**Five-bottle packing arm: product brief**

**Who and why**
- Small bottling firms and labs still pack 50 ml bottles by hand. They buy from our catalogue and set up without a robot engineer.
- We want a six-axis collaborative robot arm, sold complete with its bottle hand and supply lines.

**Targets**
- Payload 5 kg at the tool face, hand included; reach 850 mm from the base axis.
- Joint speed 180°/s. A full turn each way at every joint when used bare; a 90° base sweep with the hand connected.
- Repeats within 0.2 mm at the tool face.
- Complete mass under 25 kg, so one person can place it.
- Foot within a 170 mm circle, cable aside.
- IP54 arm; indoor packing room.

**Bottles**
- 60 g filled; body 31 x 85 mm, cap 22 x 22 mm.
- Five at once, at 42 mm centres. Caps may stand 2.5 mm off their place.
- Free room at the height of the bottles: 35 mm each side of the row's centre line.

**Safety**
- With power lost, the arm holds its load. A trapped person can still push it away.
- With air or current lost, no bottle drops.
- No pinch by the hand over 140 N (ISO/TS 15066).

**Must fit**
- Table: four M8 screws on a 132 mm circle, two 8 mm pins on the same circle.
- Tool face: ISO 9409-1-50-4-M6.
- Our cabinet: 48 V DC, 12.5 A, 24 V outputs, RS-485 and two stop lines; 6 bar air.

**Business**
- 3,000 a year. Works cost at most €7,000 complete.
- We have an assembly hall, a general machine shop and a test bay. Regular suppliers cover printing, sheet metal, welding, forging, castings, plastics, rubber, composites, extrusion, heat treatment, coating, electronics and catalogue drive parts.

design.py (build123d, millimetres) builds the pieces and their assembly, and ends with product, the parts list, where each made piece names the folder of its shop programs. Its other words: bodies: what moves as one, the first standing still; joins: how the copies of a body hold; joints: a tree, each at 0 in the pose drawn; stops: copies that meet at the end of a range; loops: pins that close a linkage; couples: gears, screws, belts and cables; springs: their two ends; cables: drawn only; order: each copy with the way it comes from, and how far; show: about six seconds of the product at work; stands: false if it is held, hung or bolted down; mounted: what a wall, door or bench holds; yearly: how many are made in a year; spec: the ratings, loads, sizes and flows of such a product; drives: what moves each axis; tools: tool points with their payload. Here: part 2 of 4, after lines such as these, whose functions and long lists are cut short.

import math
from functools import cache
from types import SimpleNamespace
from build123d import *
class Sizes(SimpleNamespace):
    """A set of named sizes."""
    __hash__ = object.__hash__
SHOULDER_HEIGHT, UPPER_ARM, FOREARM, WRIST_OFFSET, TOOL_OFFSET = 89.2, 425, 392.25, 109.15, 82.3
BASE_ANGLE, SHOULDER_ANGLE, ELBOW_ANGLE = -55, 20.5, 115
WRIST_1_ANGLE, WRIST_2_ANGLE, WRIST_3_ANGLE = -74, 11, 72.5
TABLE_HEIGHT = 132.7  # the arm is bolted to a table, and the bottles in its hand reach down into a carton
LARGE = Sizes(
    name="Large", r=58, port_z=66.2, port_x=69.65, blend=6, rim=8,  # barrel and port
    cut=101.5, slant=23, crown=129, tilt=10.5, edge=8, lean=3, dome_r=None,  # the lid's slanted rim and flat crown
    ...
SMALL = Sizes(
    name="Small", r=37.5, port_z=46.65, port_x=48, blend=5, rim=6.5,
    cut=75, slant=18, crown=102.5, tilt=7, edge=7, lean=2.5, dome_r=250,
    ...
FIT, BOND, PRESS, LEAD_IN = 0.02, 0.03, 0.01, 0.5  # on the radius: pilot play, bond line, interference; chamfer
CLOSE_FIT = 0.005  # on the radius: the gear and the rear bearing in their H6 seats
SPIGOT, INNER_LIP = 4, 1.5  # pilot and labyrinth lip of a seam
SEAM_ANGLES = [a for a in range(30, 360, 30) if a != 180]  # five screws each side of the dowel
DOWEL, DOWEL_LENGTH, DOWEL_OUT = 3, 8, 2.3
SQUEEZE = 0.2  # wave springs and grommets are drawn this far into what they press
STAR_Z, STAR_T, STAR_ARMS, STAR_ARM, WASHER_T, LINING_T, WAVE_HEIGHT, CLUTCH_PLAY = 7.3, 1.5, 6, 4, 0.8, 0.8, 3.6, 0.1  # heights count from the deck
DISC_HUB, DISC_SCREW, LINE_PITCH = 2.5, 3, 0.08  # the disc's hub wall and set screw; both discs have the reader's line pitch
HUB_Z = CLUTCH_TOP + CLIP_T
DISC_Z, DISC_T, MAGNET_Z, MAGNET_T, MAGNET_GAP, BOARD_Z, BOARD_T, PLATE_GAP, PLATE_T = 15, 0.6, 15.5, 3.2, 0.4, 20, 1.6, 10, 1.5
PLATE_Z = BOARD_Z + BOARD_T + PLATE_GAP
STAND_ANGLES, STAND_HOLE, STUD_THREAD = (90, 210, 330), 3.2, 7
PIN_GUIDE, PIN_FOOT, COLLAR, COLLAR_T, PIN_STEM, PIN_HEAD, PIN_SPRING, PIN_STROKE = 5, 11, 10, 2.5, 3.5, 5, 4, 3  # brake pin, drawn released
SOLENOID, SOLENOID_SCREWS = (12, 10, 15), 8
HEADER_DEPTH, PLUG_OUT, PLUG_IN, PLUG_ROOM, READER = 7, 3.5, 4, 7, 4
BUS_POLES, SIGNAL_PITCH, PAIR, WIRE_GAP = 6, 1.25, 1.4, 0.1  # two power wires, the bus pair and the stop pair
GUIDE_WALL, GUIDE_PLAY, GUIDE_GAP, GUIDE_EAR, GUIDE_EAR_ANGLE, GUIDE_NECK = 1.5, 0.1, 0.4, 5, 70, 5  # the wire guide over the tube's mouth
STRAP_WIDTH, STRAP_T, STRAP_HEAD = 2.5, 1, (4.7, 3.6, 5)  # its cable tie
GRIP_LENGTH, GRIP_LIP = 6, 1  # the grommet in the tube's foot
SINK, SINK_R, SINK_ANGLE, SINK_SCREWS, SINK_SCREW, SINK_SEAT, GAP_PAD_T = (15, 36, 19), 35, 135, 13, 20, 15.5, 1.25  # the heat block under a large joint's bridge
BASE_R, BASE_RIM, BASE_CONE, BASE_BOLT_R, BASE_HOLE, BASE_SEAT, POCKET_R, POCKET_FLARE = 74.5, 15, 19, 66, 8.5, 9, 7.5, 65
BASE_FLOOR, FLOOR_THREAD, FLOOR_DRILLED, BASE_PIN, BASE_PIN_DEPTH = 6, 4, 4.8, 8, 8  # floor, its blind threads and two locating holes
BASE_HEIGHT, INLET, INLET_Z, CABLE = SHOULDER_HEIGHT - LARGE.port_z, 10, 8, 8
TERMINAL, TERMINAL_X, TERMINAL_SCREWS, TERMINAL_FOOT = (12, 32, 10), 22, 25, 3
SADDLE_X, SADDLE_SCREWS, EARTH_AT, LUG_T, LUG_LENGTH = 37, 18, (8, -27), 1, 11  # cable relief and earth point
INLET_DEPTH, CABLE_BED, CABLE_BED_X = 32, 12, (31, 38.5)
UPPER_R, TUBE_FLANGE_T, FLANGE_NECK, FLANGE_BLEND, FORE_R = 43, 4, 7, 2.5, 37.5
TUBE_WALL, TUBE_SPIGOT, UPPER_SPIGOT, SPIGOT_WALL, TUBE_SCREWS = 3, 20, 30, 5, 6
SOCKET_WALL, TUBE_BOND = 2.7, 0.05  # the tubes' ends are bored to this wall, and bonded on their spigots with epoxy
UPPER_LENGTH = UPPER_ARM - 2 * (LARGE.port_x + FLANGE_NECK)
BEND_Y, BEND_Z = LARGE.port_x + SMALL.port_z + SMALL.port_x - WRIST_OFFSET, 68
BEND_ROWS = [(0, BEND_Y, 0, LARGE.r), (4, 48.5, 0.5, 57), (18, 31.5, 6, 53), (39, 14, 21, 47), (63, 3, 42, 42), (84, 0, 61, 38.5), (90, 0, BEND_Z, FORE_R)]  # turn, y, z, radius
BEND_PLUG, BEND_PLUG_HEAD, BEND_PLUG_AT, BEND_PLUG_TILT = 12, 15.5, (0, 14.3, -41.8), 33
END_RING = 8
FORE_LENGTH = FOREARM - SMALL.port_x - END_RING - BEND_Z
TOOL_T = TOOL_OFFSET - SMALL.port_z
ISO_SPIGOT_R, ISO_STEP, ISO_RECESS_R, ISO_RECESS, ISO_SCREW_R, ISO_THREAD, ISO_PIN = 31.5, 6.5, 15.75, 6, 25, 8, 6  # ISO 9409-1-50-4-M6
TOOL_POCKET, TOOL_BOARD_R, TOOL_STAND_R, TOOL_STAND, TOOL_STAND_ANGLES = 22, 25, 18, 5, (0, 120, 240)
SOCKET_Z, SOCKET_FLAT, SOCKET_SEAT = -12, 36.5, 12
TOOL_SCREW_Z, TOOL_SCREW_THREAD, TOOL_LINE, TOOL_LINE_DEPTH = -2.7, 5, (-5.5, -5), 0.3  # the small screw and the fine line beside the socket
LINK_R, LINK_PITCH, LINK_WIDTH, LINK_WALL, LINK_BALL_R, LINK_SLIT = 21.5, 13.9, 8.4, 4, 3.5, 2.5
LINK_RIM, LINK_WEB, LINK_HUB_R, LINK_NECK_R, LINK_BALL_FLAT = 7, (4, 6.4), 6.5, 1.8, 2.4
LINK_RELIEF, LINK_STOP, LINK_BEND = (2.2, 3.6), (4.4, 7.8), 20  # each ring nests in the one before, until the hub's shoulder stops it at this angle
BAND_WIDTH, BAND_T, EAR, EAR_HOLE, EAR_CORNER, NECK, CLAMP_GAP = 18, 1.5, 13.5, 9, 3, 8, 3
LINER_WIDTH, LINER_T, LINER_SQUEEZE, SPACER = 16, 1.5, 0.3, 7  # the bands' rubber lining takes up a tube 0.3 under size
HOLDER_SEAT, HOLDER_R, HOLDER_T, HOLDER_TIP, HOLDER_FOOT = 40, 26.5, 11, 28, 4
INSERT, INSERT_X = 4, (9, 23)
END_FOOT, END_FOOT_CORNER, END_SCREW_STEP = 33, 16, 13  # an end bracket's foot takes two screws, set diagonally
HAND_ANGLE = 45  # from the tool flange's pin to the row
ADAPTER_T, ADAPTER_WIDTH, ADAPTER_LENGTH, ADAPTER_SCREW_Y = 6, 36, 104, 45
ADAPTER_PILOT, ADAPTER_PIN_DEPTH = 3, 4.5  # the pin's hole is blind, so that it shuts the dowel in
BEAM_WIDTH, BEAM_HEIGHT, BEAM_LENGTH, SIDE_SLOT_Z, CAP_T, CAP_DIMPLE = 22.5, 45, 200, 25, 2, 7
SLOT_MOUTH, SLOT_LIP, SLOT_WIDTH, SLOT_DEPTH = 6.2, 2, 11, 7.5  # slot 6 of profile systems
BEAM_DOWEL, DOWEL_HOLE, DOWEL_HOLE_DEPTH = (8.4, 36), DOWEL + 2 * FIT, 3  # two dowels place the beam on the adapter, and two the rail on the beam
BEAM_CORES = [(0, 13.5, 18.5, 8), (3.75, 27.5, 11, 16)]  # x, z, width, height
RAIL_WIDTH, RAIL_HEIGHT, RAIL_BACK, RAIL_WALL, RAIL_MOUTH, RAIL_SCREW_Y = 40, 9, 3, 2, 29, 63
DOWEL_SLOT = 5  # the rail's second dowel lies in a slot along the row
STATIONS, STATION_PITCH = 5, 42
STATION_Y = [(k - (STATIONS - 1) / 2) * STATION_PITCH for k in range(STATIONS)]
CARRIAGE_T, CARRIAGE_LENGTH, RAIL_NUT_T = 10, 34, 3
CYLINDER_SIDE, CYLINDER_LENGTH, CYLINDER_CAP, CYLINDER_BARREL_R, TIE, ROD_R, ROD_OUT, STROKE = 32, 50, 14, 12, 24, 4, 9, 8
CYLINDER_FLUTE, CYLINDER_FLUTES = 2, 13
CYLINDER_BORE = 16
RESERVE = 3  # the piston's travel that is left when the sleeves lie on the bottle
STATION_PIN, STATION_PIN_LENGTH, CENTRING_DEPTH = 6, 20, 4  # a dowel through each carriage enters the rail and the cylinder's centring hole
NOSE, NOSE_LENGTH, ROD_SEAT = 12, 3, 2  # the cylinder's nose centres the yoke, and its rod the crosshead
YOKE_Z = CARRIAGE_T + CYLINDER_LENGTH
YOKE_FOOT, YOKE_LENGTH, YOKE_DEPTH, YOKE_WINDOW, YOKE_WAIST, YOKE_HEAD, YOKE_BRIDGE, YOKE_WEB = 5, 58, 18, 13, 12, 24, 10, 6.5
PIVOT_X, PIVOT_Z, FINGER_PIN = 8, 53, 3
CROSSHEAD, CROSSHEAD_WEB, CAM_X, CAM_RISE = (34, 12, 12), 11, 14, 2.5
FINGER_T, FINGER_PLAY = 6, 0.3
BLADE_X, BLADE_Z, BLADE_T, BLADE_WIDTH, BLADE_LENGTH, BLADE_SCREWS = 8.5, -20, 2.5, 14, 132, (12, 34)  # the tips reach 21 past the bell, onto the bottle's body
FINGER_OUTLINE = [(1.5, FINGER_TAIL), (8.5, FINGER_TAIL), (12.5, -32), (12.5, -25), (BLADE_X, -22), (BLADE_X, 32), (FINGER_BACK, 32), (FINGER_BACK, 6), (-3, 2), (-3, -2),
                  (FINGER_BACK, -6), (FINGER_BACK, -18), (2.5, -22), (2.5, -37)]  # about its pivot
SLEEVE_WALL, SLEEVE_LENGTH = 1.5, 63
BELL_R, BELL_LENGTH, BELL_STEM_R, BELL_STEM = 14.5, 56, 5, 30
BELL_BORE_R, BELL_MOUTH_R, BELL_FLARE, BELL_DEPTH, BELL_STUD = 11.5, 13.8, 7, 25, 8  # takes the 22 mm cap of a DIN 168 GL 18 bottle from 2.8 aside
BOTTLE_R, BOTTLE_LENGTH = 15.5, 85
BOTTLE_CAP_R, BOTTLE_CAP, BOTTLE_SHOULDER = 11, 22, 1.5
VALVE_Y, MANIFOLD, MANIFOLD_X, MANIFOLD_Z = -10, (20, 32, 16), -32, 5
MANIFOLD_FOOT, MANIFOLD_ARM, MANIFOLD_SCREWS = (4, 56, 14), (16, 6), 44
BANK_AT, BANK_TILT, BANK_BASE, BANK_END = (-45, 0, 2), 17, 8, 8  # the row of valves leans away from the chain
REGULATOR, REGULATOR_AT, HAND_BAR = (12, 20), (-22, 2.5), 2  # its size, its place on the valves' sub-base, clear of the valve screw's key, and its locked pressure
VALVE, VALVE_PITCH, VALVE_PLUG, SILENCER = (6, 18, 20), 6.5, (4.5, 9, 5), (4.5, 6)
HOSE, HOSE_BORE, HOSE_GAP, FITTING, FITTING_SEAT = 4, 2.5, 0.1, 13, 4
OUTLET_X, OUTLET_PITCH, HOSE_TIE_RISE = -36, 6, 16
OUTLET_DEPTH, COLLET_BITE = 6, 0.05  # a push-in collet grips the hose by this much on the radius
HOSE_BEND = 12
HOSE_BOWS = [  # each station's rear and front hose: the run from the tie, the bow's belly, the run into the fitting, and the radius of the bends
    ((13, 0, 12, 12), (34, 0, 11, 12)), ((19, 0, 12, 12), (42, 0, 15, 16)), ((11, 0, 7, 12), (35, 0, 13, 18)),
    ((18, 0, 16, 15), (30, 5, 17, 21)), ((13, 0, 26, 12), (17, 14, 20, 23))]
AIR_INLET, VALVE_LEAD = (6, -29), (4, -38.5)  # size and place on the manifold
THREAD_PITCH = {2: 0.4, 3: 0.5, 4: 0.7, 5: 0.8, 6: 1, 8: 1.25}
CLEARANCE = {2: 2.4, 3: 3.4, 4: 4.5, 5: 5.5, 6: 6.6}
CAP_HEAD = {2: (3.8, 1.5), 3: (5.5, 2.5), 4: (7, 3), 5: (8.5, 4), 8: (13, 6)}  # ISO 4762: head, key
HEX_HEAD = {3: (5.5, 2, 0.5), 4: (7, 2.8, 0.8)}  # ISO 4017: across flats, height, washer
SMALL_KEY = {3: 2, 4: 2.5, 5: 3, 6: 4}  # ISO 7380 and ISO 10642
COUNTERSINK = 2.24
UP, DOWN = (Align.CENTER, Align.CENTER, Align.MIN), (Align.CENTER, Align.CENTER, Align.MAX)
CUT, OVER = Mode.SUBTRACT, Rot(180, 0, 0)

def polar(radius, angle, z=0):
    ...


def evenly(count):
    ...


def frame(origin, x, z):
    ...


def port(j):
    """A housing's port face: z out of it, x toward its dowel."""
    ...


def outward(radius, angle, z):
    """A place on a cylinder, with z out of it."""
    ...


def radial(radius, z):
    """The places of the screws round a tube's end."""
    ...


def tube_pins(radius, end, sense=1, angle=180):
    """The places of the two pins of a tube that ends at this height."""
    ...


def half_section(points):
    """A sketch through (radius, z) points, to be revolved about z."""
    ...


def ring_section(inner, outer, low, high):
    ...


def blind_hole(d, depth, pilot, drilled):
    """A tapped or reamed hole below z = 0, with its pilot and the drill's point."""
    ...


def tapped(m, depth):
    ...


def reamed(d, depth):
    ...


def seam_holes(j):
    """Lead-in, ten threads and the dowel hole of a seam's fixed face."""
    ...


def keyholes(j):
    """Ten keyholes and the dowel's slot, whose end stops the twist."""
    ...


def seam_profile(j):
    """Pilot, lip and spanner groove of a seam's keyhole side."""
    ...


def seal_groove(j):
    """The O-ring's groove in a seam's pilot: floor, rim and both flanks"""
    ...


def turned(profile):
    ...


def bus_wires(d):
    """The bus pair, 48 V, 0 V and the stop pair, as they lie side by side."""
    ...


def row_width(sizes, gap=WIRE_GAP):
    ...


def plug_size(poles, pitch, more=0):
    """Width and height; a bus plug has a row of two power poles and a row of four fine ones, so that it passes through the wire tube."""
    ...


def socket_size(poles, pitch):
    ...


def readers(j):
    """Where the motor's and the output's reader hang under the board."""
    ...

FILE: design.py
def make_o_ring(radius):
    with BuildPart() as ring:
        Torus(radius, 0.5)
    return ring.part


def make_washer(inner, outer, thickness):
    with BuildPart() as washer:
        revolve(ring_section(inner, outer, 0, thickness), Axis.Z)
    return washer.part


def make_wave_washer(inner, outer, thickness, height):
    wave = (height - thickness) / 2
    rims = [Edge.make_spline([polar(r, a, wave + wave * math.cos(math.radians(3 * a))) for a in range(0, 360, 10)], periodic=True) for r in (inner, outer)]
    with BuildPart() as washer:
        extrude(Face.make_surface_from_curves(*rims), amount=thickness, dir=(0, 0, 1))
    return washer.part


def make_clutch_spring(j):
    """A flat wire wound crest to crest; its turns are drawn as closed rings"""
    inner, shared = j.end_r + 2 * CLUTCH_PLAY, j.wave_t / 4
    rise = (WAVE_HEIGHT - j.shim + SQUEEZE - shared) / j.wave_turns
    with BuildPart() as spring:
        with Locations(*[Pos(Z=k * rise) * Rot(0, 0, 30 + 60 * k) for k in range(j.wave_turns)]):
            add(make_wave_washer(inner, inner + j.wave_width, j.wave_t, rise + shared))
    return spring.part


def make_snap_ring(inner, outer, thickness, gap):
    with BuildPart() as ring:
        revolve(ring_section(inner, outer, 0, thickness), Axis.Z, 360 - gap)
    return ring.part


def hub_screw(radius):
    return outward(radius, 180, MAGNET_T / 2)


def disc_lines(j):
    return round(math.tau * readers(j)[0].position.Y / LINE_PITCH)


def make_encoder_disc(j):
    """Its hub stands on the clutch's snap ring, and its set screw bears on a flat of the shaft."""
    top = DISC_Z - HUB_Z
    with BuildPart() as disc:
        revolve(ring_section(j.end_r + CLOSE_FIT, j.end_r + DISC_HUB, 0, top), Axis.Z)
        revolve(ring_section(j.end_r + DISC_HUB, j.disc_r, top - DISC_T, top), Axis.Z)
        with Locations(hub_screw(j.end_r + DISC_HUB)):
            Cylinder(1, j.end_r, align=DOWN, mode=CUT)
    return disc.part


def make_encoder_ring(j):
    with BuildPart() as ring:
        revolve(ring_section(j.tube_seat_r, j.magnet_r, 0, MAGNET_T), Axis.Z)
        with Locations(hub_screw(j.magnet_r)):
            Cylinder(1, j.magnet_r, align=DOWN, mode=CUT)
    return ring.part


def make_reader(height):
    with BuildPart() as reader:
        Box(READER + 2, READER, height, align=DOWN)
    return reader.part


def make_solenoid():
    with BuildPart() as solenoid:
        Box(*SOLENOID, align=DOWN)
        revolve(half_section([(0, -SOLENOID[2]), (1.55, -SOLENOID[2]), (1.55, -12), (2.55, -12), (2.55, PIN_STROKE - 6), (0, PIN_STROKE - 6)]), Axis.Z, mode=CUT)
        with GridLocations(SOLENOID_SCREWS, 1, 2, 1):
            Cylinder(1, 4.5, align=DOWN, mode=CUT)
    return solenoid.part


def make_plunger():
    tip = PIN_SPRING + COLLAR_T + PIN_HEAD - PLATE_Z
    with BuildPart() as plunger:
        revolve(half_section([(0, tip), (1.5, tip), (1.5, -12), (2.5, -12), (2.5, -6), (0, -6)]), Axis.Z)
    return plunger.part


def keyed_nose(poles, pitch, grip=0):
    """A plug's nose, with two corners cut so that it enters one way only."""
    with BuildSketch(Plane.YZ) as nose:
        Rectangle(*plug_size(poles, pitch, grip - 0.8))
        chamfer(nose.vertices().group_by(Axis.Y)[-1], 0.8)
    return nose.sketch


def make_socket(poles, pitch):
    with BuildPart() as socket:
        Box(HEADER_DEPTH, *socket_size(poles, pitch), align=(Align.MAX, Align.CENTER, Align.CENTER))
        extrude(keyed_nose(poles, pitch), amount=-PLUG_IN, mode=CUT)
    return socket.part


def make_plug(poles, pitch):
    with BuildPart() as plug:
        with BuildSketch(Plane.YZ):
            RectangleRounded(*plug_size(poles, pitch), 1.2)
        extrude(amount=PLUG_OUT)
        extrude(keyed_nose(poles, pitch, 4 * PRESS), amount=-PLUG_IN)
    return plug.part


def make_cable_tie(width, height, corner):
    """Drawn closed round a bundle that runs along x, with its tail cut off."""
    with BuildPart() as tie:
        with BuildSketch(Plane.YZ):
            RectangleRounded(width + 2 * STRAP_T, height + 2 * STRAP_T, corner + STRAP_T)
            RectangleRounded(width, height, corner, mode=CUT)
        extrude(amount=STRAP_WIDTH / 2, both=True)
        with Locations((0, (width + STRAP_HEAD[1]) / 2)):
            Box(*STRAP_HEAD)
    return tie.part


def make_wire_tie(j):
    """Round the guide's tongue and the wires on it."""
    return make_cable_tie(row_width(bus_wires(j.wire)), GUIDE_WALL + j.wire, WIRE_GAP)


def make_tube_grommet(j, wire):
    """It grips the wires in the tube's foot; its slot is drawn as they stretch it, and its slit is left off"""
    shank = j.tube_bore_r + SQUEEZE
    with BuildPart() as grommet:
        revolve(half_section([(0, -GRIP_LIP), (j.tube_seat_r, -GRIP_LIP), (j.tube_seat_r, 0), (shank, 0), (shank, GRIP_LENGTH - 1), (shank - LEAD_IN, GRIP_LENGTH), (0, GRIP_LENGTH)]), Axis.Z)
        with BuildSketch():
            SlotOverall(row_width(bus_wires(wire)), wire, rotation=90)
        extrude(amount=GRIP_LENGTH, both=True, mode=CUT)
    return grommet.part


def make_gap_pad():
    """Drawn unsqueezed; the board presses it by a fifth."""
    with BuildPart() as pad:
        Box(*SINK[:2], GAP_PAD_T, align=UP)
    return pad.part


# ================================================================ base, tubes, bend and tool flange
def base_profile():
    hub = LARGE.hub_r
    return ([(BASE_R - LEAD_IN, 0), (BASE_R, LEAD_IN), (BASE_R, BASE_RIM - 1), (BASE_R - 1, BASE_RIM), (LARGE.r + 1, BASE_CONE), (LARGE.r, BASE_CONE + 1), (LARGE.r, BASE_HEIGHT)],
            [(0, 0), (0, BASE_HEIGHT)])


def base_pocket():
    """The flared seat of a foot bolt, on +x."""
    with BuildSketch() as pocket:
        apex = BASE_BOLT_R - POCKET_R - 0.2
        flank = polar(30, POCKET_FLARE)
        Polygon((apex, -6), (apex + flank[0], -6 - flank[1]), (BASE_R + 14, -6 - flank[1]), (BASE_R + 14, 6 + flank[1]), (apex + flank[0], 6 + flank[1]), (apex, 6), align=None)
        fillet(pocket.vertices(), POCKET_R)
    return pocket.sketch


def make_base_plate():
    with BuildPart() as base:
        revolve(turned(base_profile()), Axis.Z)
        with Locations((0, 0, BASE_HEIGHT)):
            Cylinder(LARGE.hub_r, BASE_HEIGHT - BASE_FLOOR, align=DOWN, mode=CUT)
            add(seam_holes(LARGE), mode=CUT)
        for angle in evenly(4):
            extrude(Pos(0, 0, BASE_SEAT) * Rot(0, 0, angle) * base_pocket(), amount=BASE_HEIGHT, mode=CUT)
        with Locations(*[polar(BASE_BOLT_R, a) for a in evenly(4)]):
            Hole(BASE_HOLE / 2)
        with GridLocations(1, 2 * BASE_BOLT_R, 1, 2):
            add(reamed(BASE_PIN, BASE_PIN_DEPTH), rotation=(180, 0, 0), mode=CUT)
        with Locations(frame((BASE_R - INLET_DEPTH, 0, INLET_Z), (0, 1, 0), (1, 0, 0))):
            Cylinder(INLET / 2, INLET_DEPTH, align=UP, mode=CUT)
            Cone(0, INLET / 2, 0.3 * INLET, align=DOWN, mode=CUT)
        with BuildSketch(Plane.XY.offset(INLET_Z - CABLE / 2)):
            SlotArc(Edge.make_line(*[(x, 0) for x in CABLE_BED_X]), CABLE_BED)
        extrude(amount=CABLE / 2, mode=CUT)
        with Locations(*terminal_screws(BASE_FLOOR), (*EARTH_AT, BASE_FLOOR)):
            add(blind_hole(3, FLOOR_THREAD, 3 - THREAD_PITCH[3], FLOOR_DRILLED), mode=CUT)
    return base.part


def terminal_screws(z):
    """Two for the terminal block, two for the cable saddle."""
    return [(x, side * pitch / 2, z) for x, pitch in ((TERMINAL_X, TERMINAL_SCREWS), (SADDLE_X, SADDLE_SCREWS)) for side in (-1, 1)]


def make_cable_saddle():
    """It stands 0.5 lower than the cable that it clamps into its bed."""
    arch = INLET_Z + CABLE / 2 - BASE_FLOOR - 0.5
    with BuildPart() as saddle:
        with BuildSketch(Plane.YZ):
            Rectangle(SADDLE_SCREWS + 7, TERMINAL_FOOT, align=(Align.CENTER, Align.MIN))
            RectangleRounded(CABLE + 3.6, arch + 2.5, 2, align=(Align.CENTER, Align.MIN))
            SlotOverall(2 * arch, CABLE, rotation=90, mode=CUT)
        extrude(amount=3.5, both=True)
        with GridLocations(1, SADDLE_SCREWS, 1, 2):
            Hole(CLEARANCE[3] / 2)
    return saddle.part


def make_earth_lug():
    with BuildPart() as lug:
        Cylinder(3.25, LUG_T, align=UP)
        Box(LUG_LENGTH, 3.5, LUG_T, align=(Align.MIN, Align.CENTER, Align.MIN))
        with Locations((LUG_LENGTH, 0)):
            Box(5, 3.5, 3.5, align=(Align.MAX, Align.CENTER, Align.MIN))
        Hole(1.6)
    return lug.part


def make_terminal_block():
    with BuildPart() as block:
        Box(TERMINAL[0], TERMINAL[1], TERMINAL_FOOT, align=UP)
        Box(TERMINAL[0], TERMINAL_SCREWS - 8, TERMINAL[2], align=UP)
        with GridLocations(1, TERMINAL_SCREWS, 1, 2):
            Hole(CLEARANCE[3] / 2)
    return block.part


def make_grommet():
    with BuildPart() as grommet:
        revolve(half_section([(CABLE / 2, -10), (INLET / 2 + SQUEEZE, -10), (INLET / 2 + SQUEEZE, 0), (7, 0), (6.5, 2), (CABLE / 2, 2.5)]), Axis.Z)
    return grommet.part


UPPER_SPIGOT_R = UPPER_R - SOCKET_WALL - TUBE_BOND


def tube_flange_profile():
    pilot, spigot, top = LARGE.hub_r - FIT, UPPER_SPIGOT_R, FLANGE_NECK + UPPER_SPIGOT
    return ([(pilot - LEAD_IN, -SPIGOT), (pilot, LEAD_IN - SPIGOT), (pilot, 0), (LARGE.r, 0), (LARGE.r, TUBE_FLANGE_T - LEAD_IN), (LARGE.r - LEAD_IN, TUBE_FLANGE_T),
             (UPPER_R, TUBE_FLANGE_T), (UPPER_R, FLANGE_NECK), (spigot, FLANGE_NECK), (spigot, top - 1), (spigot - 1, top)],
            [(spigot - 3.25, -SPIGOT), (spigot - 3.25, top)])


def make_tube_flange():
    with BuildPart() as flange:
        revolve(turned(tube_flange_profile()), Axis.Z)
        fillet(flange.edges().filter_by(GeomType.CIRCLE).sort_by_distance((UPPER_R, 0, TUBE_FLANGE_T))[0], FLANGE_BLEND)
        revolve(ring_section(*seal_groove(LARGE)), Axis.Z, mode=CUT)
        with Locations(*tube_pins(UPPER_R, FLANGE_NECK)):
            Cylinder(DOWEL / 2 - PRESS, 10, align=DOWN, mode=CUT)
        with Locations(*[polar(LARGE.seam_r, a) for a in SEAM_ANGLES]):
            Hole(CLEARANCE[LARGE.m] / 2)
        with Locations((LARGE.seam_r, 0)):
            Cylinder(DOWEL / 2 + 0.05, DOWEL_OUT + 0.5, align=UP, mode=CUT)
    return flange.part


def socket_profile(radius, spigot):
    """The bored end of an arm tube, from its mouth inward"""
    bore = radius - SOCKET_WALL
    return [(bore + 0.3, 0), (bore, 0.3), (bore, spigot + 1), (radius - TUBE_WALL, spigot + 1.3)]


def arm_tube_section(radius, spigot, length):
    socket = socket_profile(radius, spigot)
    return turned(([(radius, 0), (radius, length)], [*socket, *[(r, length - z) for r, z in socket[::-1]]]))


def upper_pins():
    return tube_pins(UPPER_R, 0) + tube_pins(UPPER_R, UPPER_LENGTH, -1)


def forearm_pins():
    return tube_pins(FORE_R, FORE_LENGTH, -1, 270)


def make_upper_tube():
    with BuildPart() as tube:
        revolve(arm_tube_section(UPPER_R, UPPER_SPIGOT, UPPER_LENGTH), Axis.Z)
        with Locations(*upper_pins()):
            Cylinder(DOWEL / 2 + TUBE_BOND, 2 * TUBE_WALL, align=DOWN, mode=CUT)
    return tube.part


def forearm_screws():
    return [place for z in (TUBE_SPIGOT / 2, FORE_LENGTH - TUBE_SPIGOT / 2) for place in radial(FORE_R - 0.2, z)]


def make_forearm_tube():
    with BuildPart() as tube:
        revolve(arm_tube_section(FORE_R, TUBE_SPIGOT, FORE_LENGTH), Axis.Z)
        with Locations(*forearm_pins()):
            Cylinder(DOWEL / 2 + TUBE_BOND, 2 * TUBE_WALL, align=DOWN, mode=CUT)
        with Locations(*[place * Pos(0, 0, 0.2) for place in forearm_screws()]):  # under the bands
            CounterSinkHole(CLEARANCE[3] / 2, COUNTERSINK * 1.5 + 0.2, 2 * TUBE_WALL, 90)
    return tube.part


BEND_FACE = frame((0, BEND_Y, 0), (0, 0, -1), (0, 1, 0))
BEND_PLUG_SEAT = Pos(BEND_PLUG_AT) * Rot(180 - BEND_PLUG_TILT, 0, 0)
FORE_SPIGOT_R = FORE_R - SOCKET_WALL - TUBE_BOND


@cache
def bend_body(wall=0):
    with BuildPart() as body:
        for turn, y, z, radius in BEND_ROWS:
            with BuildSketch(Plane(Pos(0, y, z) * Rot(90 - turn, 0, 0))):
                Circle(radius - wall)
        loft()
    return body.part


@cache
def bend_room():
    """The bend's core, behind the screw ring and through the spigot"""
    with BuildPart() as room:
        add(bend_body(SPIGOT_WALL))
        split(bisect_by=Plane(BEND_FACE).offset(-LARGE.port_ring), keep=Keep.BOTTOM)
        split(bisect_by=Plane.XY.offset(BEND_Z - SPIGOT_WALL), keep=Keep.BOTTOM)
        with Locations(BEND_FACE):
            Cylinder(LARGE.hub_r - 1, LARGE.port_ring, align=DOWN)
        with Locations((0, 0, BEND_Z - SPIGOT_WALL)):
            Cylinder(FORE_SPIGOT_R - SPIGOT_WALL, TUBE_SPIGOT + SPIGOT_WALL, align=UP)
    return room.part


def make_elbow_bend():
    with BuildPart() as bend:
        add(bend_body())
        with Locations((0, 0, BEND_Z)):
            Cylinder(FORE_SPIGOT_R, TUBE_SPIGOT, align=UP)
        chamfer(bend.edges().sort_by(Axis.Z)[-1], LEAD_IN)
        add(bend_room(), mode=CUT)
        with Locations(BEND_FACE):
            Cylinder(LARGE.hub_r, SPIGOT + LEAD_IN, align=DOWN, mode=CUT)
            add(seam_holes(LARGE), mode=CUT)
        with Locations(*radial(FORE_R, BEND_Z + TUBE_SPIGOT / 2)):
            Cylinder(1.5, 10, align=DOWN, mode=CUT)
        with Locations(BEND_PLUG_SEAT):  # the wires are fished through here
            Cylinder(BEND_PLUG_HEAD / 2 + 0.25, 5, align=UP, mode=CUT)
            Cylinder(BEND_PLUG / 2, 8, align=DOWN, mode=CUT)
    return bend.part


def make_hole_plug():
    with BuildPart() as plug:
        revolve(half_section([(0, 0), (BEND_PLUG / 2 - 1, 0), (BEND_PLUG / 2 - 1, -5), (BEND_PLUG / 2 - 0.3, -5), (BEND_PLUG / 2 + 2 * SQUEEZE, -4), (BEND_PLUG / 2 + 2 * SQUEEZE, 0),
                              (BEND_PLUG_HEAD / 2, 0), (BEND_PLUG_HEAD / 2, 3), (0, 3)]), Axis.Z)
        fillet(plug.edges().filter_by(GeomType.CIRCLE).sort_by(Axis.Z)[-1], 2)
    return plug.part


def end_ring_profile():
    j, top = SMALL, END_RING + TUBE_SPIGOT
    bore = FORE_SPIGOT_R - SPIGOT_WALL
    return ([*seam_profile(j), (j.gear_r - 0.3, j.rim), (j.r, j.rim), (j.r, END_RING), (FORE_SPIGOT_R, END_RING), (FORE_SPIGOT_R, top - 1), (FORE_SPIGOT_R - 1, top)],
            [(j.hub_r - 4, -SPIGOT), (j.hub_r - 4, END_RING + 2), (bore, END_RING + 4), (bore, top)])


def make_end_ring():
    with BuildPart() as ring:
        revolve(turned(end_ring_profile()), Axis.Z)
        revolve(ring_section(*seal_groove(SMALL)), Axis.Z, mode=CUT)
        add(keyholes(SMALL), mode=CUT)
        with Locations(*tube_pins(FORE_R, END_RING)):
            Cylinder(DOWEL / 2 - PRESS, 10, align=DOWN, mode=CUT)
        with Locations(*[Rot(0, 0, 90) * place for place in radial(FORE_R, END_RING + TUBE_SPIGOT / 2)]):
            Cylinder(1.5, 10, align=DOWN, mode=CUT)
    return ring.part


def tool_flange_profile():
    r, step = SMALL.r, ISO_STEP - TOOL_T
    return ([(ISO_SPIGOT_R - LEAD_IN, -TOOL_T), (ISO_SPIGOT_R, LEAD_IN - TOOL_T), (ISO_SPIGOT_R, step), (r - 1.5, step), (r, step + 1.5), (r, 0)], [(0, -TOOL_T), (0, 0)])


TOOL_FACE = frame((0, 0, -TOOL_T), (-1, 0, 0), (0, 0, -1))  # x toward the pin and the socket
SOCKET_PLACE = frame((-SOCKET_FLAT, 0, SOCKET_Z), (0, 1, 0), (-1, 0, 0))
TOOL_BOARD_Z = TOOL_STAND - TOOL_POCKET
TOOL_SOCKET = Rot(0, 0, 90) * Pos(-SMALL.wire_bend - PLUG_OUT - 0.5, 0, TOOL_BOARD_Z + BOARD_T + socket_size(BUS_POLES, SMALL.pitch)[1] / 2)
TOOL_SCREW = outward(SMALL.r, 180, TOOL_SCREW_Z)


def make_tool_flange():
    with BuildPart() as flange:
        revolve(turned(tool_flange_profile()), Axis.Z)
        Cylinder(SMALL.hub_r, TOOL_POCKET, align=DOWN, mode=CUT)
        add(seam_holes(SMALL), mode=CUT)
        with Locations(*[polar(TOOL_STAND_R, a, -TOOL_POCKET) for a in TOOL_STAND_ANGLES]):
            add(tapped(3, STUD_THREAD), mode=CUT)
        with Locations(TOOL_FACE):
            Cylinder(ISO_RECESS_R, ISO_RECESS, align=DOWN, mode=CUT)
            Cone(ISO_RECESS_R, ISO_RECESS_R + LEAD_IN, LEAD_IN, align=DOWN, mode=CUT)
            with Locations(*[polar(ISO_SCREW_R, a) for a in evenly(4)]):
                add(tapped(6, ISO_THREAD), mode=CUT)
            with Locations((ISO_SCREW_R, 0)):
                add(reamed(ISO_PIN, ISO_RECESS), mode=CUT)
        with Locations(SOCKET_PLACE):
            Cylinder(SOCKET_SEAT / 2, 2, align=UP, mode=CUT)
            Cylinder(4, 12, align=DOWN, mode=CUT)  # M8 x 1
        revolve(ring_section(SMALL.r - TOOL_LINE_DEPTH, SMALL.r + 1, *TOOL_LINE), Axis.Z, mode=CUT)
        with Locations(TOOL_SCREW):
            add(tapped(3, TOOL_SCREW_THREAD), mode=CUT)
    return flange.part


def make_tool_board():
    with BuildPart() as board:
        with BuildSketch():
            Circle(TOOL_BOARD_R)
            with Locations(*[polar(TOOL_STAND_R, a) for a in TOOL_STAND_ANGLES]):
                Circle(STAND_HOLE / 2, mode=CUT)
        extrude(amount=BOARD_T)
    return board.part


def make_tool_connector():
    with BuildPart() as connector:
        revolve(half_section([(0, -8), (4, -8), (4, 0), (5.5, 0), (5.5, 2), (4, 2), (4, 4), (5, 4), (5, 10), (4, 11), (0, 11)]), Axis.Z)
    return connector.part


# ================================================================ dress pack
def make_chain_link():
    """A slit ring on a web, with a ball ahead and a socket behind. The ring's edges lie on a sphere, so that it swivels in a holder."""
    inner, half, rim = LINK_R - LINK_WALL, LINK_WIDTH / 2, math.sqrt(LINK_R ** 2 - LINK_RIM ** 2 / 4)
    with BuildPart() as link:
        revolve(half_section([(inner, -half), (rim, -LINK_RIM / 2), (rim, LINK_RIM / 2), (inner + LINK_RELIEF[0], half), (inner, half - LINK_RELIEF[1])]), Axis.Z)
        Box(LINK_SLIT, 3 * LINK_R, LINK_PITCH, mode=CUT)
        Box(2 * inner + 0.6, *LINK_WEB)
        with BuildSketch(Plane.XZ):  # hub, neck and ball
            Polygon((0, -half), (LINK_HUB_R, -half), (LINK_HUB_R, half), LINK_STOP, (LINK_NECK_R, LINK_STOP[1]), (LINK_NECK_R, LINK_PITCH), (0, LINK_PITCH), align=None)
            with Locations((0, LINK_PITCH)):
                Circle(LINK_BALL_R)
            Rectangle(LINK_R, 2 * (LINK_PITCH + LINK_BALL_FLAT), align=(Align.MIN, Align.CENTER), mode=Mode.INTERSECT)
        revolve(axis=Axis.Z)
        with BuildSketch(Plane.XZ):  # socket and its mouth
            Circle(LINK_BALL_R + 0.1)
            Polygon((0, -half), (4, -half), (2.6, 3 - half), (0, 3 - half), align=None)
            Rectangle(LINK_BALL_FLAT, LINK_BALL_R + 0.2, align=Align.MIN)
            Rectangle(LINK_R, LINK_PITCH, align=(Align.MIN, Align.CENTER), mode=Mode.INTERSECT)
        revolve(axis=Axis.Z, mode=CUT)
    return link.part


def make_chain_holder(tube_r):
    """A fork with a ball seat for one link, on a neck that stands on the tube."""
    with BuildPart() as holder:
        with BuildSketch():
            Circle(HOLDER_R)
            Rectangle(HOLDER_TIP, 2 * HOLDER_R, align=(Align.MIN, Align.CENTER))
        extrude(amount=HOLDER_T / 2, both=True)
        with BuildSketch():
            with Locations((-HOLDER_R + 1.5, 0)):
                Rectangle(HOLDER_SEAT, 2 * NECK, align=(Align.MAX, Align.CENTER))
            with Locations((-HOLDER_SEAT - tube_r, 0)):
                Circle(tube_r, mode=CUT)
        extrude(amount=BAND_WIDTH / 2, both=True)
        Sphere(LINK_R + FIT, mode=CUT)
        Box(2 * HOLDER_TIP, 2 * LINK_R - 1.2, BAND_WIDTH, align=(Align.MIN, Align.CENTER, Align.CENTER), mode=CUT)
        with Locations(Pos(EAR_HOLE - HOLDER_SEAT, 0, 0) * Rot(90, 0, 0)):
            Hole(CLEARANCE[4] / 2)
        with Locations(*holder_inserts()):
            Cylinder(INSERT / 2, 2 * INSERT, align=DOWN, mode=CUT)
    return holder.part


def holder_inserts():
    return [Pos(x, side * HOLDER_R) * Rot(-90 * side, 0, 0) for side in (-1, 1) for x in INSERT_X]


def make_end_holder():
    with BuildPart() as holder:
        with Locations((-HOLDER_R, 0)):
            Box(HOLDER_FOOT, 3 * NECK, END_FOOT, align=(Align.MIN, Align.CENTER, Align.MIN))
        chamfer(holder.edges().filter_by(Axis.X).group_by(Axis.Z)[-1].sort_by(Axis.Y)[-1], END_FOOT_CORNER)
        with BuildSketch():
            Circle(HOLDER_R)
            Rectangle(HOLDER_R, 3 * NECK, align=(Align.MAX, Align.CENTER))
            with Locations((5, 0)):
                Rectangle(HOLDER_R, 2 * LINK_R - 1.2, align=(Align.MIN, Align.CENTER), mode=CUT)
        extrude(amount=HOLDER_T / 2 + 1, both=True)
        with Locations(*END_HOLDER_SCREWS):
            Cylinder(CLEARANCE[5] / 2, HOLDER_FOOT, align=DOWN, mode=CUT)
        Sphere(LINK_R + FIT, mode=CUT)
    return holder.part


END_HOLDER_SCREWS = [frame((HOLDER_FOOT - HOLDER_R, (0.5 - k) * END_SCREW_STEP, LINK_PITCH + k * END_SCREW_STEP), (0, 1, 0), (1, 0, 0)) for k in (0, 1)]


def band_bore(tube_r):
    return tube_r + LINER_T - LINER_SQUEEZE


def band_end(tube_r, gap):
    """The angle from an ear's side at which a half band leaves the tube."""
    reach = band_bore(tube_r) + 2 * BAND_T
    return math.degrees(math.asin((gap + 2 * BAND_T) / math.hypot(reach, 2)) + math.atan2(2, reach))


def make_half_band(tube_r):
    """Half a clamp: the screws draw one ear onto the holder's neck and the other onto a spacer, which squeezes the liner on the tube."""
    ears, middle_r = [], band_bore(tube_r) + BAND_T / 2
    for gap, side in ((NECK, 1), (CLAMP_GAP, -1)):
        angle = band_end(tube_r, gap)
        leave = Vector(polar(middle_r, angle))
        bend = leave + polar(2, angle - 90)
        flat = bend + polar(1.5 * BAND_T, angle) - (0, 1.5 * BAND_T)
        ears.append([(side * p.X, p.Y) for p in (leave, bend, flat, Vector(tube_r + EAR, flat.Y))])
    with BuildPart() as band:
        with BuildSketch():
            with BuildLine() as middle:
                ThreePointArc(ears[0][0], (0, middle_r), ears[1][0])
                for leave, bend, flat, tip in ears:
                    TangentArc(bend, flat, tangent=Line(leave, bend) % 1)
                    Line(flat, tip)
            trace(middle.wire(), BAND_T)
        extrude(amount=BAND_WIDTH / 2, both=True)
        corners = band.edges().filter_by(Axis.Y).group_by(Axis.X)
        fillet(corners[0] + corners[-1], EAR_CORNER)
        with Locations(*[Pos(side * (tube_r + EAR_HOLE), 0, 0) * Rot(90, 0, 0) for side in (-1, 1)]):
            Hole(CLEARANCE[4] / 2)
    return band.part


def make_band_liner(tube_r):
    """Drawn unsqueezed. It presses with about 0.25 MPa: 170 N in the band, and 600 N to slide the clamp. Its ribs are left off"""
    start, end = band_end(tube_r, NECK), 180 - band_end(tube_r, CLAMP_GAP)
    with BuildPart() as liner:
        revolve(Rot(0, 0, start) * ring_section(tube_r - LINER_SQUEEZE, band_bore(tube_r), -LINER_WIDTH / 2, LINER_WIDTH / 2), Axis.Z, end - start)
    return liner.part


# ================================================================ hand
def make_adapter():
    with BuildPart() as adapter:
        with BuildSketch() as outline:
            Circle(ISO_SPIGOT_R + 2)
            Rectangle(ADAPTER_WIDTH, ADAPTER_LENGTH)
            fillet(outline.vertices().filter_by(lambda v: abs(v.Y) > 1), 7)
        extrude(amount=ADAPTER_T)
        Cylinder(ISO_RECESS_R - FIT, ADAPTER_PILOT, align=DOWN)  # ISO 9409-1-50-4-M6
        chamfer(adapter.edges().sort_by(Axis.Z)[0], LEAD_IN)
        with Locations(*adapter_screws()):
            CounterSinkHole(CLEARANCE[6] / 2, COUNTERSINK * 3, counter_sink_angle=90)
        with Locations(polar(ISO_SCREW_R, 90 + HAND_ANGLE)):
            Cylinder(ISO_PIN / 2 + 0.05, ADAPTER_PIN_DEPTH, align=UP, mode=CUT)
        with GridLocations(1, 2 * ADAPTER_SCREW_Y, 1, 2):
            Hole(CLEARANCE[5] / 2)
        with Locations(*beam_dowels(ADAPTER_T)):
            add(blind_hole(DOWEL_HOLE, DOWEL_HOLE_DEPTH, DOWEL - 0.2, DOWEL_HOLE_DEPTH + 1), mode=CUT)
    return adapter.part


def beam_dowels(z=0):
    return [Pos(BEAM_DOWEL[0], side * BEAM_DOWEL[1], z) for side in (-1, 1)]


def beam_dowel_seats():
    """Two toward the adapter, then two toward the rail."""
    return [place * OVER for place in beam_dowels()] + beam_dowels(BEAM_HEIGHT)


def adapter_screws():
    return [polar(ISO_SCREW_R, a + HAND_ANGLE, ADAPTER_T) for a in evenly(4)]


def make_beam():
    with BuildPart() as beam:
        with BuildSketch(Plane.XZ):
            RectangleRounded(BEAM_WIDTH, BEAM_HEIGHT, 1.5, align=(Align.CENTER, Align.MIN))
            with Locations(Rot(0, 0, 0), Pos(0, BEAM_HEIGHT) * Rot(0, 0, 180), Pos(-BEAM_WIDTH / 2, SIDE_SLOT_Z) * Rot(0, 0, -90)):
                Rectangle(SLOT_MOUTH, 3 * SLOT_LIP, mode=CUT)
                with Locations((0, SLOT_LIP)):
                    Rectangle(SLOT_WIDTH, SLOT_DEPTH - SLOT_LIP, align=(Align.CENTER, Align.MIN), mode=CUT)
            for x, z, width, height in BEAM_CORES:
                with Locations((x, z)):
                    RectangleRounded(width, height, 1, mode=CUT)
        extrude(amount=BEAM_LENGTH / 2, both=True)
        with Locations(*beam_dowel_seats()):
            add(reamed(DOWEL - 2 * PRESS, DOWEL_LENGTH - DOWEL_OUT), mode=CUT)
    return beam.part

def make_beam_cap():
    with BuildPart() as cap:
        with BuildSketch(Plane.XZ):
            RectangleRounded(BEAM_WIDTH, BEAM_HEIGHT, 1.5, align=(Align.CENTER, Align.MIN))
        extrude(amount=-CAP_T)
        with Locations(Pos(0, CAP_T, BEAM_HEIGHT / 2) * Rot(-90, 0, 0)):
            Cone(CAP_DIMPLE / 2 - 0.6, CAP_DIMPLE / 2, 0.6, align=DOWN, mode=CUT)
        x, z, width, height = BEAM_CORES[0]
        with Locations((x, 0, z)):
            Box(width - 3, 6, height + 2 * PRESS, align=(Align.CENTER, Align.MAX, Align.CENTER))
    return cap.part


def make_slot_nut():
    with BuildPart() as nut:
        Box(SLOT_WIDTH - 0.4, 17, 4.5, align=DOWN)
        Box(SLOT_MOUTH - 0.3, 17, 0.9, align=UP)
        Hole(2.5)
    return nut.part


def dowel_slot():
    with BuildSketch(beam_dowels()[1]) as slot:
        SlotOverall(DOWEL_SLOT, DOWEL_HOLE, rotation=90)
    return slot.sketch


def make_rail():
    with BuildPart() as rail:
        with BuildSketch(Plane.XZ):
            Rectangle(RAIL_WIDTH, RAIL_HEIGHT, align=(Align.CENTER, Align.MIN))
            with Locations((0, RAIL_BACK)):
                Rectangle(RAIL_WIDTH - 2 * RAIL_WALL, RAIL_HEIGHT - RAIL_BACK - RAIL_WALL, align=(Align.CENTER, Align.MIN), mode=CUT)
                Rectangle(RAIL_MOUTH, RAIL_HEIGHT, align=(Align.CENTER, Align.MIN), mode=CUT)
        extrude(amount=BEAM_LENGTH / 2 + CAP_T, both=True)
        with GridLocations(1, 2 * RAIL_SCREW_Y, 1, 2):
            Hole(CLEARANCE[5] / 2)
        with Locations(beam_dowels()[0]):
            Hole(DOWEL_HOLE / 2)
        extrude(dowel_slot(), amount=RAIL_BACK, mode=CUT)
        with GridLocations(1, STATION_PITCH, 1, STATIONS):
            Hole(STATION_PIN / 2 + FIT)
    return rail.part


def tie_rods(z=0):
    return [(x * TIE / 2, y * TIE / 2, z) for x, y in ((1, 1), (-1, 1), (-1, -1), (1, -1))]


def make_rail_nut():
    """Lies behind the rail's lips and takes a station's tie rods"""
    with BuildPart() as nut:
        with BuildSketch():
            RectangleRounded(RAIL_WIDTH - 2 * RAIL_WALL - 0.5, CYLINDER_SIDE, 2)
            with Locations(*tie_rods()):
                Circle(1.5, mode=CUT)
            Circle(CLEARANCE[STATION_PIN] / 2, mode=CUT)
        extrude(amount=RAIL_NUT_T)
    return nut.part


def make_carriage():
    with BuildPart() as carriage:
        Box(RAIL_WIDTH, CARRIAGE_LENGTH, CARRIAGE_T, align=UP)
        with Locations(*tie_rods()):
            Hole(CLEARANCE[3] / 2)
        Hole(STATION_PIN / 2 - 1.5 * PRESS)
    return carriage.part


def air_ports():
    return [frame((-CYLINDER_SIDE / 2, 0, z), (0, 1, 0), (-1, 0, 0)) for z in (CYLINDER_CAP / 2, CYLINDER_LENGTH - CYLINDER_CAP / 2)]


def make_cylinder():
    bore, top = CYLINDER_BORE / 2 + 0.05, CYLINDER_LENGTH + NOSE_LENGTH
    with BuildPart() as cylinder:
        with BuildSketch(Plane.XY, Plane.XY.offset(CYLINDER_LENGTH - CYLINDER_CAP)):
            RectangleRounded(CYLINDER_SIDE, CYLINDER_SIDE, 4)
            with PolarLocations(CYLINDER_SIDE / 2, 4), GridLocations(1, CYLINDER_FLUTES, 1, 2):
                Circle(CYLINDER_FLUTE / 2, mode=CUT)
        extrude(amount=CYLINDER_CAP)
        Cylinder(CYLINDER_BARREL_R, CYLINDER_LENGTH, align=UP)
        Cylinder(NOSE / 2, top, align=UP)
        chamfer(cylinder.edges().sort_by(Axis.Z)[-1], LEAD_IN)
        Cylinder(STATION_PIN / 2 + FIT, CENTRING_DEPTH, align=UP, mode=CUT)
        revolve(half_section([(0, 16 - RESERVE), (bore, 16 - RESERVE), (bore, 24 + STROKE), (ROD_R + 0.05, 24 + STROKE), (ROD_R + 0.05, top), (0, top)]), Axis.Z, mode=CUT)
        with Locations(*tie_rods()):
            Hole(CLEARANCE[3] / 2)
        with Locations(*air_ports()):
            Cylinder(2.5, 5, align=DOWN, mode=CUT)
    return cylinder.part


def make_piston():
    top = CYLINDER_LENGTH + ROD_OUT + ROD_SEAT
    with BuildPart() as piston:
        revolve(half_section([(0, 16), (CYLINDER_BORE / 2, 16), (CYLINDER_BORE / 2, 24), (ROD_R, 24), (ROD_R, top - 0.3), (ROD_R - 0.3, top), (2, top), (2, top - 10), (0, top - 10)]), Axis.Z)
    return piston.part


def make_air_fitting(hose=HOSE):
    with BuildPart() as fitting:
        with BuildSketch():
            RegularPolygon(hose / 2 + 2, 6, major_radius=False)
        extrude(amount=FITTING_SEAT)
        Cylinder(hose / 2 + 1.9, FITTING, align=UP)
        Cylinder(2.5, 4, align=DOWN)
        Hole(1.25)
        with Locations((0, 0, FITTING_SEAT)):
            Cylinder(hose / 2 - COLLET_BITE, FITTING, align=UP, mode=CUT)
    return fitting.part


def yoke_section():
    """The extruded section of the yoke: foot, two cheeks and a bridge."""
    with BuildSketch(Plane.YZ) as section:
        Rectangle(CYLINDER_SIDE, YOKE_FOOT, align=(Align.CENTER, Align.MIN))
        Rectangle(YOKE_DEPTH, YOKE_LENGTH, align=(Align.CENTER, Align.MIN))
        with Locations((0, YOKE_FOOT)):
            Rectangle(YOKE_WINDOW, YOKE_LENGTH - YOKE_FOOT - YOKE_BRIDGE, align=(Align.CENTER, Align.MIN), mode=CUT)
    return section.sketch


def yoke_flank():
    """What is milled from the +x side of the yoke, as a sketch through (x, z) points."""
    waist, head, neck = YOKE_WAIST / 2, YOKE_HEAD / 2, YOKE_LENGTH - YOKE_BRIDGE
    with BuildSketch() as flank:
        Polygon((waist, YOKE_FOOT), (CYLINDER_SIDE - 6, YOKE_FOOT), (CYLINDER_SIDE - 6, YOKE_LENGTH + 5), (head, YOKE_LENGTH + 5), (head, neck), (waist, neck), align=None)
        fillet(flank.vertices().group_by(Axis.X)[0], 4.5)
    return flank.sketch


def finger_slot(web):
    """The slot on +x in which a finger swings, with the cutter's round corners."""
    with BuildSketch() as slot:
        with Locations((web / 2, 0)):
            RectangleRounded(CROSSHEAD[0] / 2, FINGER_T + FINGER_PLAY, 2.4, align=(Align.MIN, Align.CENTER))
    return slot.sketch


def make_yoke():
    with BuildPart() as yoke:
        extrude(yoke_section(), amount=CYLINDER_SIDE / 2, both=True)
        for turn in (0, 180):
            extrude(Rot(0, 0, turn) * (Plane.XZ * yoke_flank()), amount=YOKE_DEPTH, both=True, mode=CUT)
            extrude(Rot(0, 0, turn) * Pos(0, 0, YOKE_LENGTH) * finger_slot(YOKE_WEB), amount=-YOKE_BRIDGE, mode=CUT)
            with Locations(Rot(0, 0, turn) * Pos(PIVOT_X, 0, PIVOT_Z) * Rot(90, 0, 0)):
                Hole(FINGER_PIN / 2 - PRESS)
        Cylinder(NOSE / 2 + FIT, YOKE_FOOT, align=UP, mode=CUT)
        Hole(2)
        with Locations(*tie_rods()):
            Cylinder(CLEARANCE[3] / 2, YOKE_FOOT, align=UP, mode=CUT)
    return yoke.part


def make_crosshead():
    with BuildPart() as crosshead:
        Box(*CROSSHEAD)
        with Locations(Pos(Z=-CROSSHEAD[2] / 2) * OVER):
            CounterBoreHole(CLEARANCE[4] / 2, ROD_R + FIT, ROD_SEAT)
        for turn in (0, 180):
            extrude(Rot(0, 0, turn) * finger_slot(CROSSHEAD_WEB), amount=CROSSHEAD[2] / 2, both=True, mode=CUT)
            with Locations(Rot(0, 0, turn) * Pos(CAM_X, 0, 0) * Rot(90, 0, 0)):
                Hole(FINGER_PIN / 2 - PRESS)
    return crosshead.part


CAM_Z = ROD_OUT + CROSSHEAD[2] / 2


def finger_outline():
    """A lever whose slanted slot turns the crosshead's stroke into a swing."""
    start = Vector(CAM_X - PIVOT_X, CAM_Z - PIVOT_Z)
    run = Vector(CAM_RISE, STROKE)
    shut, wide = start - (RESERVE / STROKE + 0.05) * run, start + 1.25 * run
    with BuildSketch() as outline:
        Polygon(*FINGER_OUTLINE, align=None)
        fillet(outline.vertices(), 1.5)
        SlotCenterPoint((shut + wide) / 2, shut, FINGER_PIN + 0.2, mode=CUT)
    return outline.sketch


def make_finger():
    with BuildPart() as finger:
        extrude(Plane.XZ * finger_outline(), amount=FINGER_T / 2, both=True)
        with Locations(Rot(90, 0, 0)):
            Hole(FINGER_PIN / 2 + 0.05)
        with Locations(*[Pos(0, 0, BLADE_Z + z) * Rot(0, 90, 0) for z in BLADE_SCREWS]):
            Hole(1.5)
    return finger.part


def make_blade():
    with BuildPart() as blade:
        with BuildSketch():
            RectangleRounded(BLADE_LENGTH, BLADE_WIDTH, 2, align=(Align.MIN, Align.CENTER))
            with Locations(*[(x, 0) for x in BLADE_SCREWS]):
                Circle(CLEARANCE[3] / 2, mode=CUT)
        extrude(amount=BLADE_T)
    return blade.part


def make_sleeve():
    with BuildPart() as sleeve:
        with BuildSketch(Plane.YZ):
            RectangleRounded(BLADE_WIDTH + 2 * SLEEVE_WALL, BLADE_T + 2 * SLEEVE_WALL, SLEEVE_WALL)
            Rectangle(BLADE_WIDTH - 0.2, BLADE_T - 0.2, mode=CUT)
        extrude(amount=SLEEVE_LENGTH)
    return sleeve.part


def bell_profile():
    top = BELL_STEM + BELL_LENGTH
    return ([(BELL_STEM_R, 0), (BELL_STEM_R, BELL_STEM), (BELL_R - 3, BELL_STEM + 3), (BELL_R, BELL_STEM + 8),
             (BELL_R, top - 17), (BELL_R - 0.5, top - 17), (BELL_R - 0.5, top - 16), (BELL_R, top - 16), (BELL_R, top)],
            [(0, 0), (0, top - BELL_DEPTH - 0.36 * BELL_BORE_R), (BELL_BORE_R, top - BELL_DEPTH), (BELL_BORE_R, top - BELL_FLARE), (BELL_MOUTH_R, top)])


def make_centring_bell():
    with BuildPart() as bell:
        revolve(turned(bell_profile()), Axis.Z)
        add(tapped(4, BELL_STUD + 1.5), rotation=(180, 0, 0), mode=CUT)
    return bell.part


def make_bottle():
    """A filled and capped bottle, with z = 0 on its shoulder and z toward its foot; drawn solid"""
    with BuildPart() as bottle:
        Cylinder(BOTTLE_R, BOTTLE_LENGTH, align=UP)
        fillet(bottle.edges().filter_by(GeomType.CIRCLE), BOTTLE_SHOULDER)
        Cylinder(BOTTLE_CAP_R, BOTTLE_CAP, align=DOWN)
    return bottle.part


OUTLET_Z = MANIFOLD_Z + MANIFOLD[2] / 2
BANK = Pos(BANK_AT) * Rot(0, BANK_TILT, 0)
VALVE_SEATS = [BANK * Pos(X=-(k + 0.5) * VALVE_PITCH) for k in range(STATIONS)]
REGULATOR_PORT = BANK * frame((REGULATOR_AT[0], -VALVE[1] / 2 - BANK_BASE, REGULATOR_AT[1]), (1, 0, 0), (0, -1, 0))


def in_bundle(station, front, pitch, z):
    """A hose's place in two rows of five: the outer row feeds the fronts of the cylinders."""
    return Vector(OUTLET_X + (0.5 - front) * pitch, (station - (STATIONS - 1) / 2) * pitch, z)


def manifold_port(x):
    return frame((x, MANIFOLD[1] / 2, MANIFOLD_Z), (1, 0, 0), (0, 1, 0))


def make_valve_terminal():
    """A port block on a bracket, and the sub-base that carries a valve for each station and the locked regulator. Its galleries are left off"""
    with BuildPart() as manifold:
        with BuildSketch(Plane.YZ):
            RectangleRounded(*MANIFOLD_FOOT[1:], 4)
            with GridLocations(MANIFOLD_SCREWS, 1, 2, 1):
                Circle(CLEARANCE[5] / 2, mode=CUT)
        extrude(amount=-MANIFOLD_FOOT[0])
        Box(-MANIFOLD_X, *MANIFOLD_ARM, align=(Align.MAX, Align.CENTER, Align.CENTER))
        with BuildSketch(Plane.XZ), Locations((MANIFOLD_X, MANIFOLD_Z)):
            RectangleRounded(MANIFOLD[0], MANIFOLD[2], 0.8)
        extrude(amount=MANIFOLD[1] / 2, both=True)
        with BuildSketch(BANK) as bank:
            Rectangle(BANK_END, VALVE[1], align=(Align.MIN, Align.CENTER))
            with Locations((BANK_END, -VALVE[1] / 2)):
                Rectangle(BANK_END + STATIONS * VALVE_PITCH, BANK_BASE, align=Align.MAX)
            fillet(bank.vertices().group_by(Axis.Y)[0], 3)
        extrude(amount=VALVE[2] / 2 - 1, both=True)
        with Locations(REGULATOR_PORT):
            Cylinder(2.5, 5, align=DOWN, mode=CUT)
        with Locations(*[in_bundle(k, front, OUTLET_PITCH, OUTLET_Z) for k in range(STATIONS) for front in (0, 1)]):
            Cylinder(HOSE / 2 - COLLET_BITE, OUTLET_DEPTH, align=DOWN, mode=CUT)
        with Locations(manifold_port(AIR_INLET[1])):
            Cylinder(2.5, 5, align=DOWN, mode=CUT)
        with Locations(manifold_port(VALVE_LEAD[1])):
            Cylinder(VALVE_LEAD[0] / 2, 2, align=DOWN, mode=CUT)
    return manifold.part


def make_valve():
    with BuildPart() as valve:
        Box(*VALVE)
        fillet(valve.edges().filter_by(Axis.X).group_by(Axis.Y)[-1], 2.5)
    return valve.part


def make_valve_plug():
    with BuildPart() as plug:
        Box(*VALVE_PLUG, align=UP)
        fillet(plug.edges().filter_by_position(Axis.Z, 1, VALVE_PLUG[2]), 1.2)
    return plug.part


def make_silencer():
    d, length = SILENCER
    with BuildPart() as silencer:
        extrude(key_socket(d + 0.5, 0), amount=2)
        Cylinder(d / 2, length, align=UP)
        fillet(silencer.edges().sort_by(Axis.Z)[-1], 1.5)
    return silencer.part


def make_regulator():
    with BuildPart() as regulator:
        Cylinder(REGULATOR[0] / 2, REGULATOR[1], align=UP)
        Cylinder(2.5, 4, align=DOWN)
    return regulator.part


def make_hose(station, front):
    """From its outlet through the tie, and in a bow to its cylinder's fitting."""
    leave, belly, arrive, bend = HOSE_BOWS[station][front]
    fitting = VALVES.inverse() * GRIPPERS[station] * Pos(Z=CARRIAGE_T) * air_ports()[front]
    seat, lead = (in_bundle(station, front, OUTLET_PITCH, OUTLET_Z + z) for z in (-OUTLET_DEPTH, HOSE_TIE_RISE / 4))
    gather, tied, bow = (in_bundle(station, front, HOSE + HOSE_GAP, OUTLET_Z + HOSE_TIE_RISE + z) for z in (-HOSE_TIE_RISE / 4, 0, leave))
    approach = point(fitting, z=FITTING + arrive)
    crown = [(bow + approach) / 2 - Vector(belly, 0, 0)] if belly else []
    with BuildPart() as hose:
        with BuildLine():
            FilletPolyline(seat, lead, gather, tied, radius=HOSE_BEND)
            FilletPolyline(tied, bow, *crown, approach, point(fitting, z=FITTING_SEAT), radius=bend)
        with BuildSketch(Pos(seat)):
            Circle(HOSE / 2)
            Circle(HOSE_BORE / 2, mode=CUT)
        sweep()
    return hose.part


# ================================================================ fasteners
def key_socket(across_flats, z):
    with BuildSketch(Plane.XY.offset(z)) as hexagon:
        RegularPolygon(across_flats / 2, 6, major_radius=False)
    return hexagon.sketch


def shank(m, length):
    return [(0, -length), (0.39 * m, -length), (m / 2, 0.12 * m - length)]


def make_cap_screw(m, length):
    head, key = CAP_HEAD[m]
    with BuildPart() as screw:
        revolve(half_section([*shank(m, length), (m / 2, 0), (head / 2, 0), (head / 2, 0.9 * m), (head / 2 - 0.1 * m, m), (0, m)]), Axis.Z)
        extrude(key_socket(key, m), amount=-0.55 * m, mode=CUT)
    return screw.part


def make_button_screw(m, length):
    with BuildPart() as screw:
        revolve(half_section([*shank(m, length), (m / 2, 0), (0.95 * m, 0), (0.95 * m, 0.1 * m), (0.75 * m, 0.37 * m), (0.42 * m, 0.55 * m), (0, 0.55 * m)]), Axis.Z)
        extrude(key_socket(SMALL_KEY[m], 0.55 * m), amount=-0.33 * m, mode=CUT)
    return screw.part


def make_countersunk_screw(m, length):
    with BuildPart() as screw:
        revolve(half_section([*shank(m, length), (m / 2, (1 - COUNTERSINK) * m / 2), (COUNTERSINK * m / 2, 0), (0, 0)]), Axis.Z)
        extrude(key_socket(SMALL_KEY[m], 0), amount=-0.44 * m, mode=CUT)
    return screw.part


def make_set_screw(m, length):
    with BuildPart() as screw:
        revolve(half_section([*shank(m, length), (m / 2, 0), (0, 0)]), Axis.Z)
        extrude(key_socket(m / 2, 0), amount=-0.6 * m, mode=CUT)
    return screw.part


def make_seam_screw(j):
    """A hexagon screw with a captive washer."""
    flats, height, washer = HEX_HEAD[j.m]
    with BuildPart() as screw:
        revolve(half_section([*shank(j.m, j.seam_screw - washer), (j.m / 2, 0), (j.m, 0), (j.m, washer), (0, washer)]), Axis.Z)
        extrude(key_socket(flats, washer), amount=height)
    return screw.part


def make_nut(m):
    with BuildPart() as nut:
        extrude(key_socket(HEX_HEAD[m][0], 0), amount=0.8 * m)
        Hole(m / 2)
    return nut.part


def make_insert():
    with BuildPart() as insert:
        Cylinder(INSERT / 2, INSERT, align=DOWN)
        Hole(1.5)
    return insert.part


def make_standoff(length):
    with BuildPart() as standoff:
        extrude(key_socket(5.5, 0), amount=length)
        Cylinder(1.5, 6, align=DOWN)
        with Locations((0, 0, length)):
            Cylinder(1.5, min(6, length - 1), align=DOWN, mode=CUT)
    return standoff.part


def make_dowel(d, length):
    with BuildPart() as dowel:
        Cylinder(d / 2, length, align=UP)
        chamfer(dowel.edges().filter_by(GeomType.CIRCLE), 0.1 * d)
    return dowel.part


# ================================================================ where the links stand
TABLE = Pos(0, 0, TABLE_HEIGHT)
BASE = TABLE * Rot(0, 0, BASE_ANGLE)
UPPER = TABLE * Pos(0, LARGE.port_x + LARGE.port_z, SHOULDER_HEIGHT) * Rot(0, -SHOULDER_ANGLE, 0)
FORE = UPPER * Pos(0, -LARGE.port_z - BEND_Y, UPPER_ARM) * Rot(0, -ELBOW_ANGLE, 0)
WRIST_STEP = SMALL.port_x + SMALL.port_z
WRIST_1 = FORE * Pos(0, WRIST_STEP, FOREARM) * Rot(0, -WRIST_1_ANGLE, 0)
WRIST_2 = WRIST_1 * Pos(0, 0, WRIST_STEP) * Rot(0, 0, WRIST_2_ANGLE)
HOUSINGS = [TABLE * frame((0, 0, BASE_HEIGHT), (0, 1, 0), (0, 0, 1)),
            UPPER * frame((0, -LARGE.port_z, 0), (0, 0, 1), (0, 1, 0)),
            UPPER * frame((0, -LARGE.port_z, UPPER_ARM), (0, 0, -1), (0, 1, 0)),
            FORE * frame((0, SMALL.port_z, FOREARM), (0, 0, -1), (0, -1, 0)),
            WRIST_1 * frame((0, 0, SMALL.port_z), (0, -1, 0), (0, 0, -1)),
            WRIST_2 * frame((-SMALL.port_z, 0, 0), (0, 0, -1), (1, 0, 0))]
CLASSES = [LARGE] * 3 + [SMALL] * 3
PORTS = [place * port(j) for place, j in zip(HOUSINGS, CLASSES)]
TOOL = HOUSINGS[5] * Rot(0, 0, WRIST_3_ANGLE)
OUTPUTS = [BASE * Pos(0, 0, BASE_HEIGHT), PORTS[0], FORE * BEND_FACE, PORTS[4], PORTS[5], TOOL]
SEAMS = {"Large": OUTPUTS[:3], "Small": [*OUTPUTS[3:], PORTS[3]]}
AXES = ["base", "shoulder", "elbow", "wrist 1", "wrist 2", "wrist 3"]
LINKS = ["foot", "shoulder link", "upper arm", "forearm", "wrist 1 link", "wrist 2 link", "hand"]
# Base and shoulder stand on their outputs, so their housings turn; the other four carry the next link on theirs.
JOINTS = [Sizes(name=AXES[k], k=k, j=CLASSES[k], at=HOUSINGS[k], out=OUTPUTS[k], body=LINKS[k + (k < 2)], out_body=LINKS[k + (k >= 2)]) for k in range(6)]

HAND = TOOL * TOOL_FACE * Rot(0, 0, -90 - HAND_ANGLE)
BEAM = HAND * Pos(0, 0, ADAPTER_T)
RAIL = BEAM * Pos(0, 0, BEAM_HEIGHT)
GRIPPERS = [RAIL * Pos(0, y, RAIL_HEIGHT) for y in STATION_Y]
SIDES = [station * Pos(0, 0, YOKE_Z) * Rot(0, 0, turn) for station in GRIPPERS for turn in (0, 180)]
FINGERS = [side * Pos(PIVOT_X, 0, PIVOT_Z) for side in SIDES]
BLADES = [finger * frame((BLADE_X, 0, BLADE_Z), (0, 0, 1), (1, 0, 0)) for finger in FINGERS]
BELLS = [yoke * Pos(Z=YOKE_LENGTH) for yoke in SIDES[::2]]
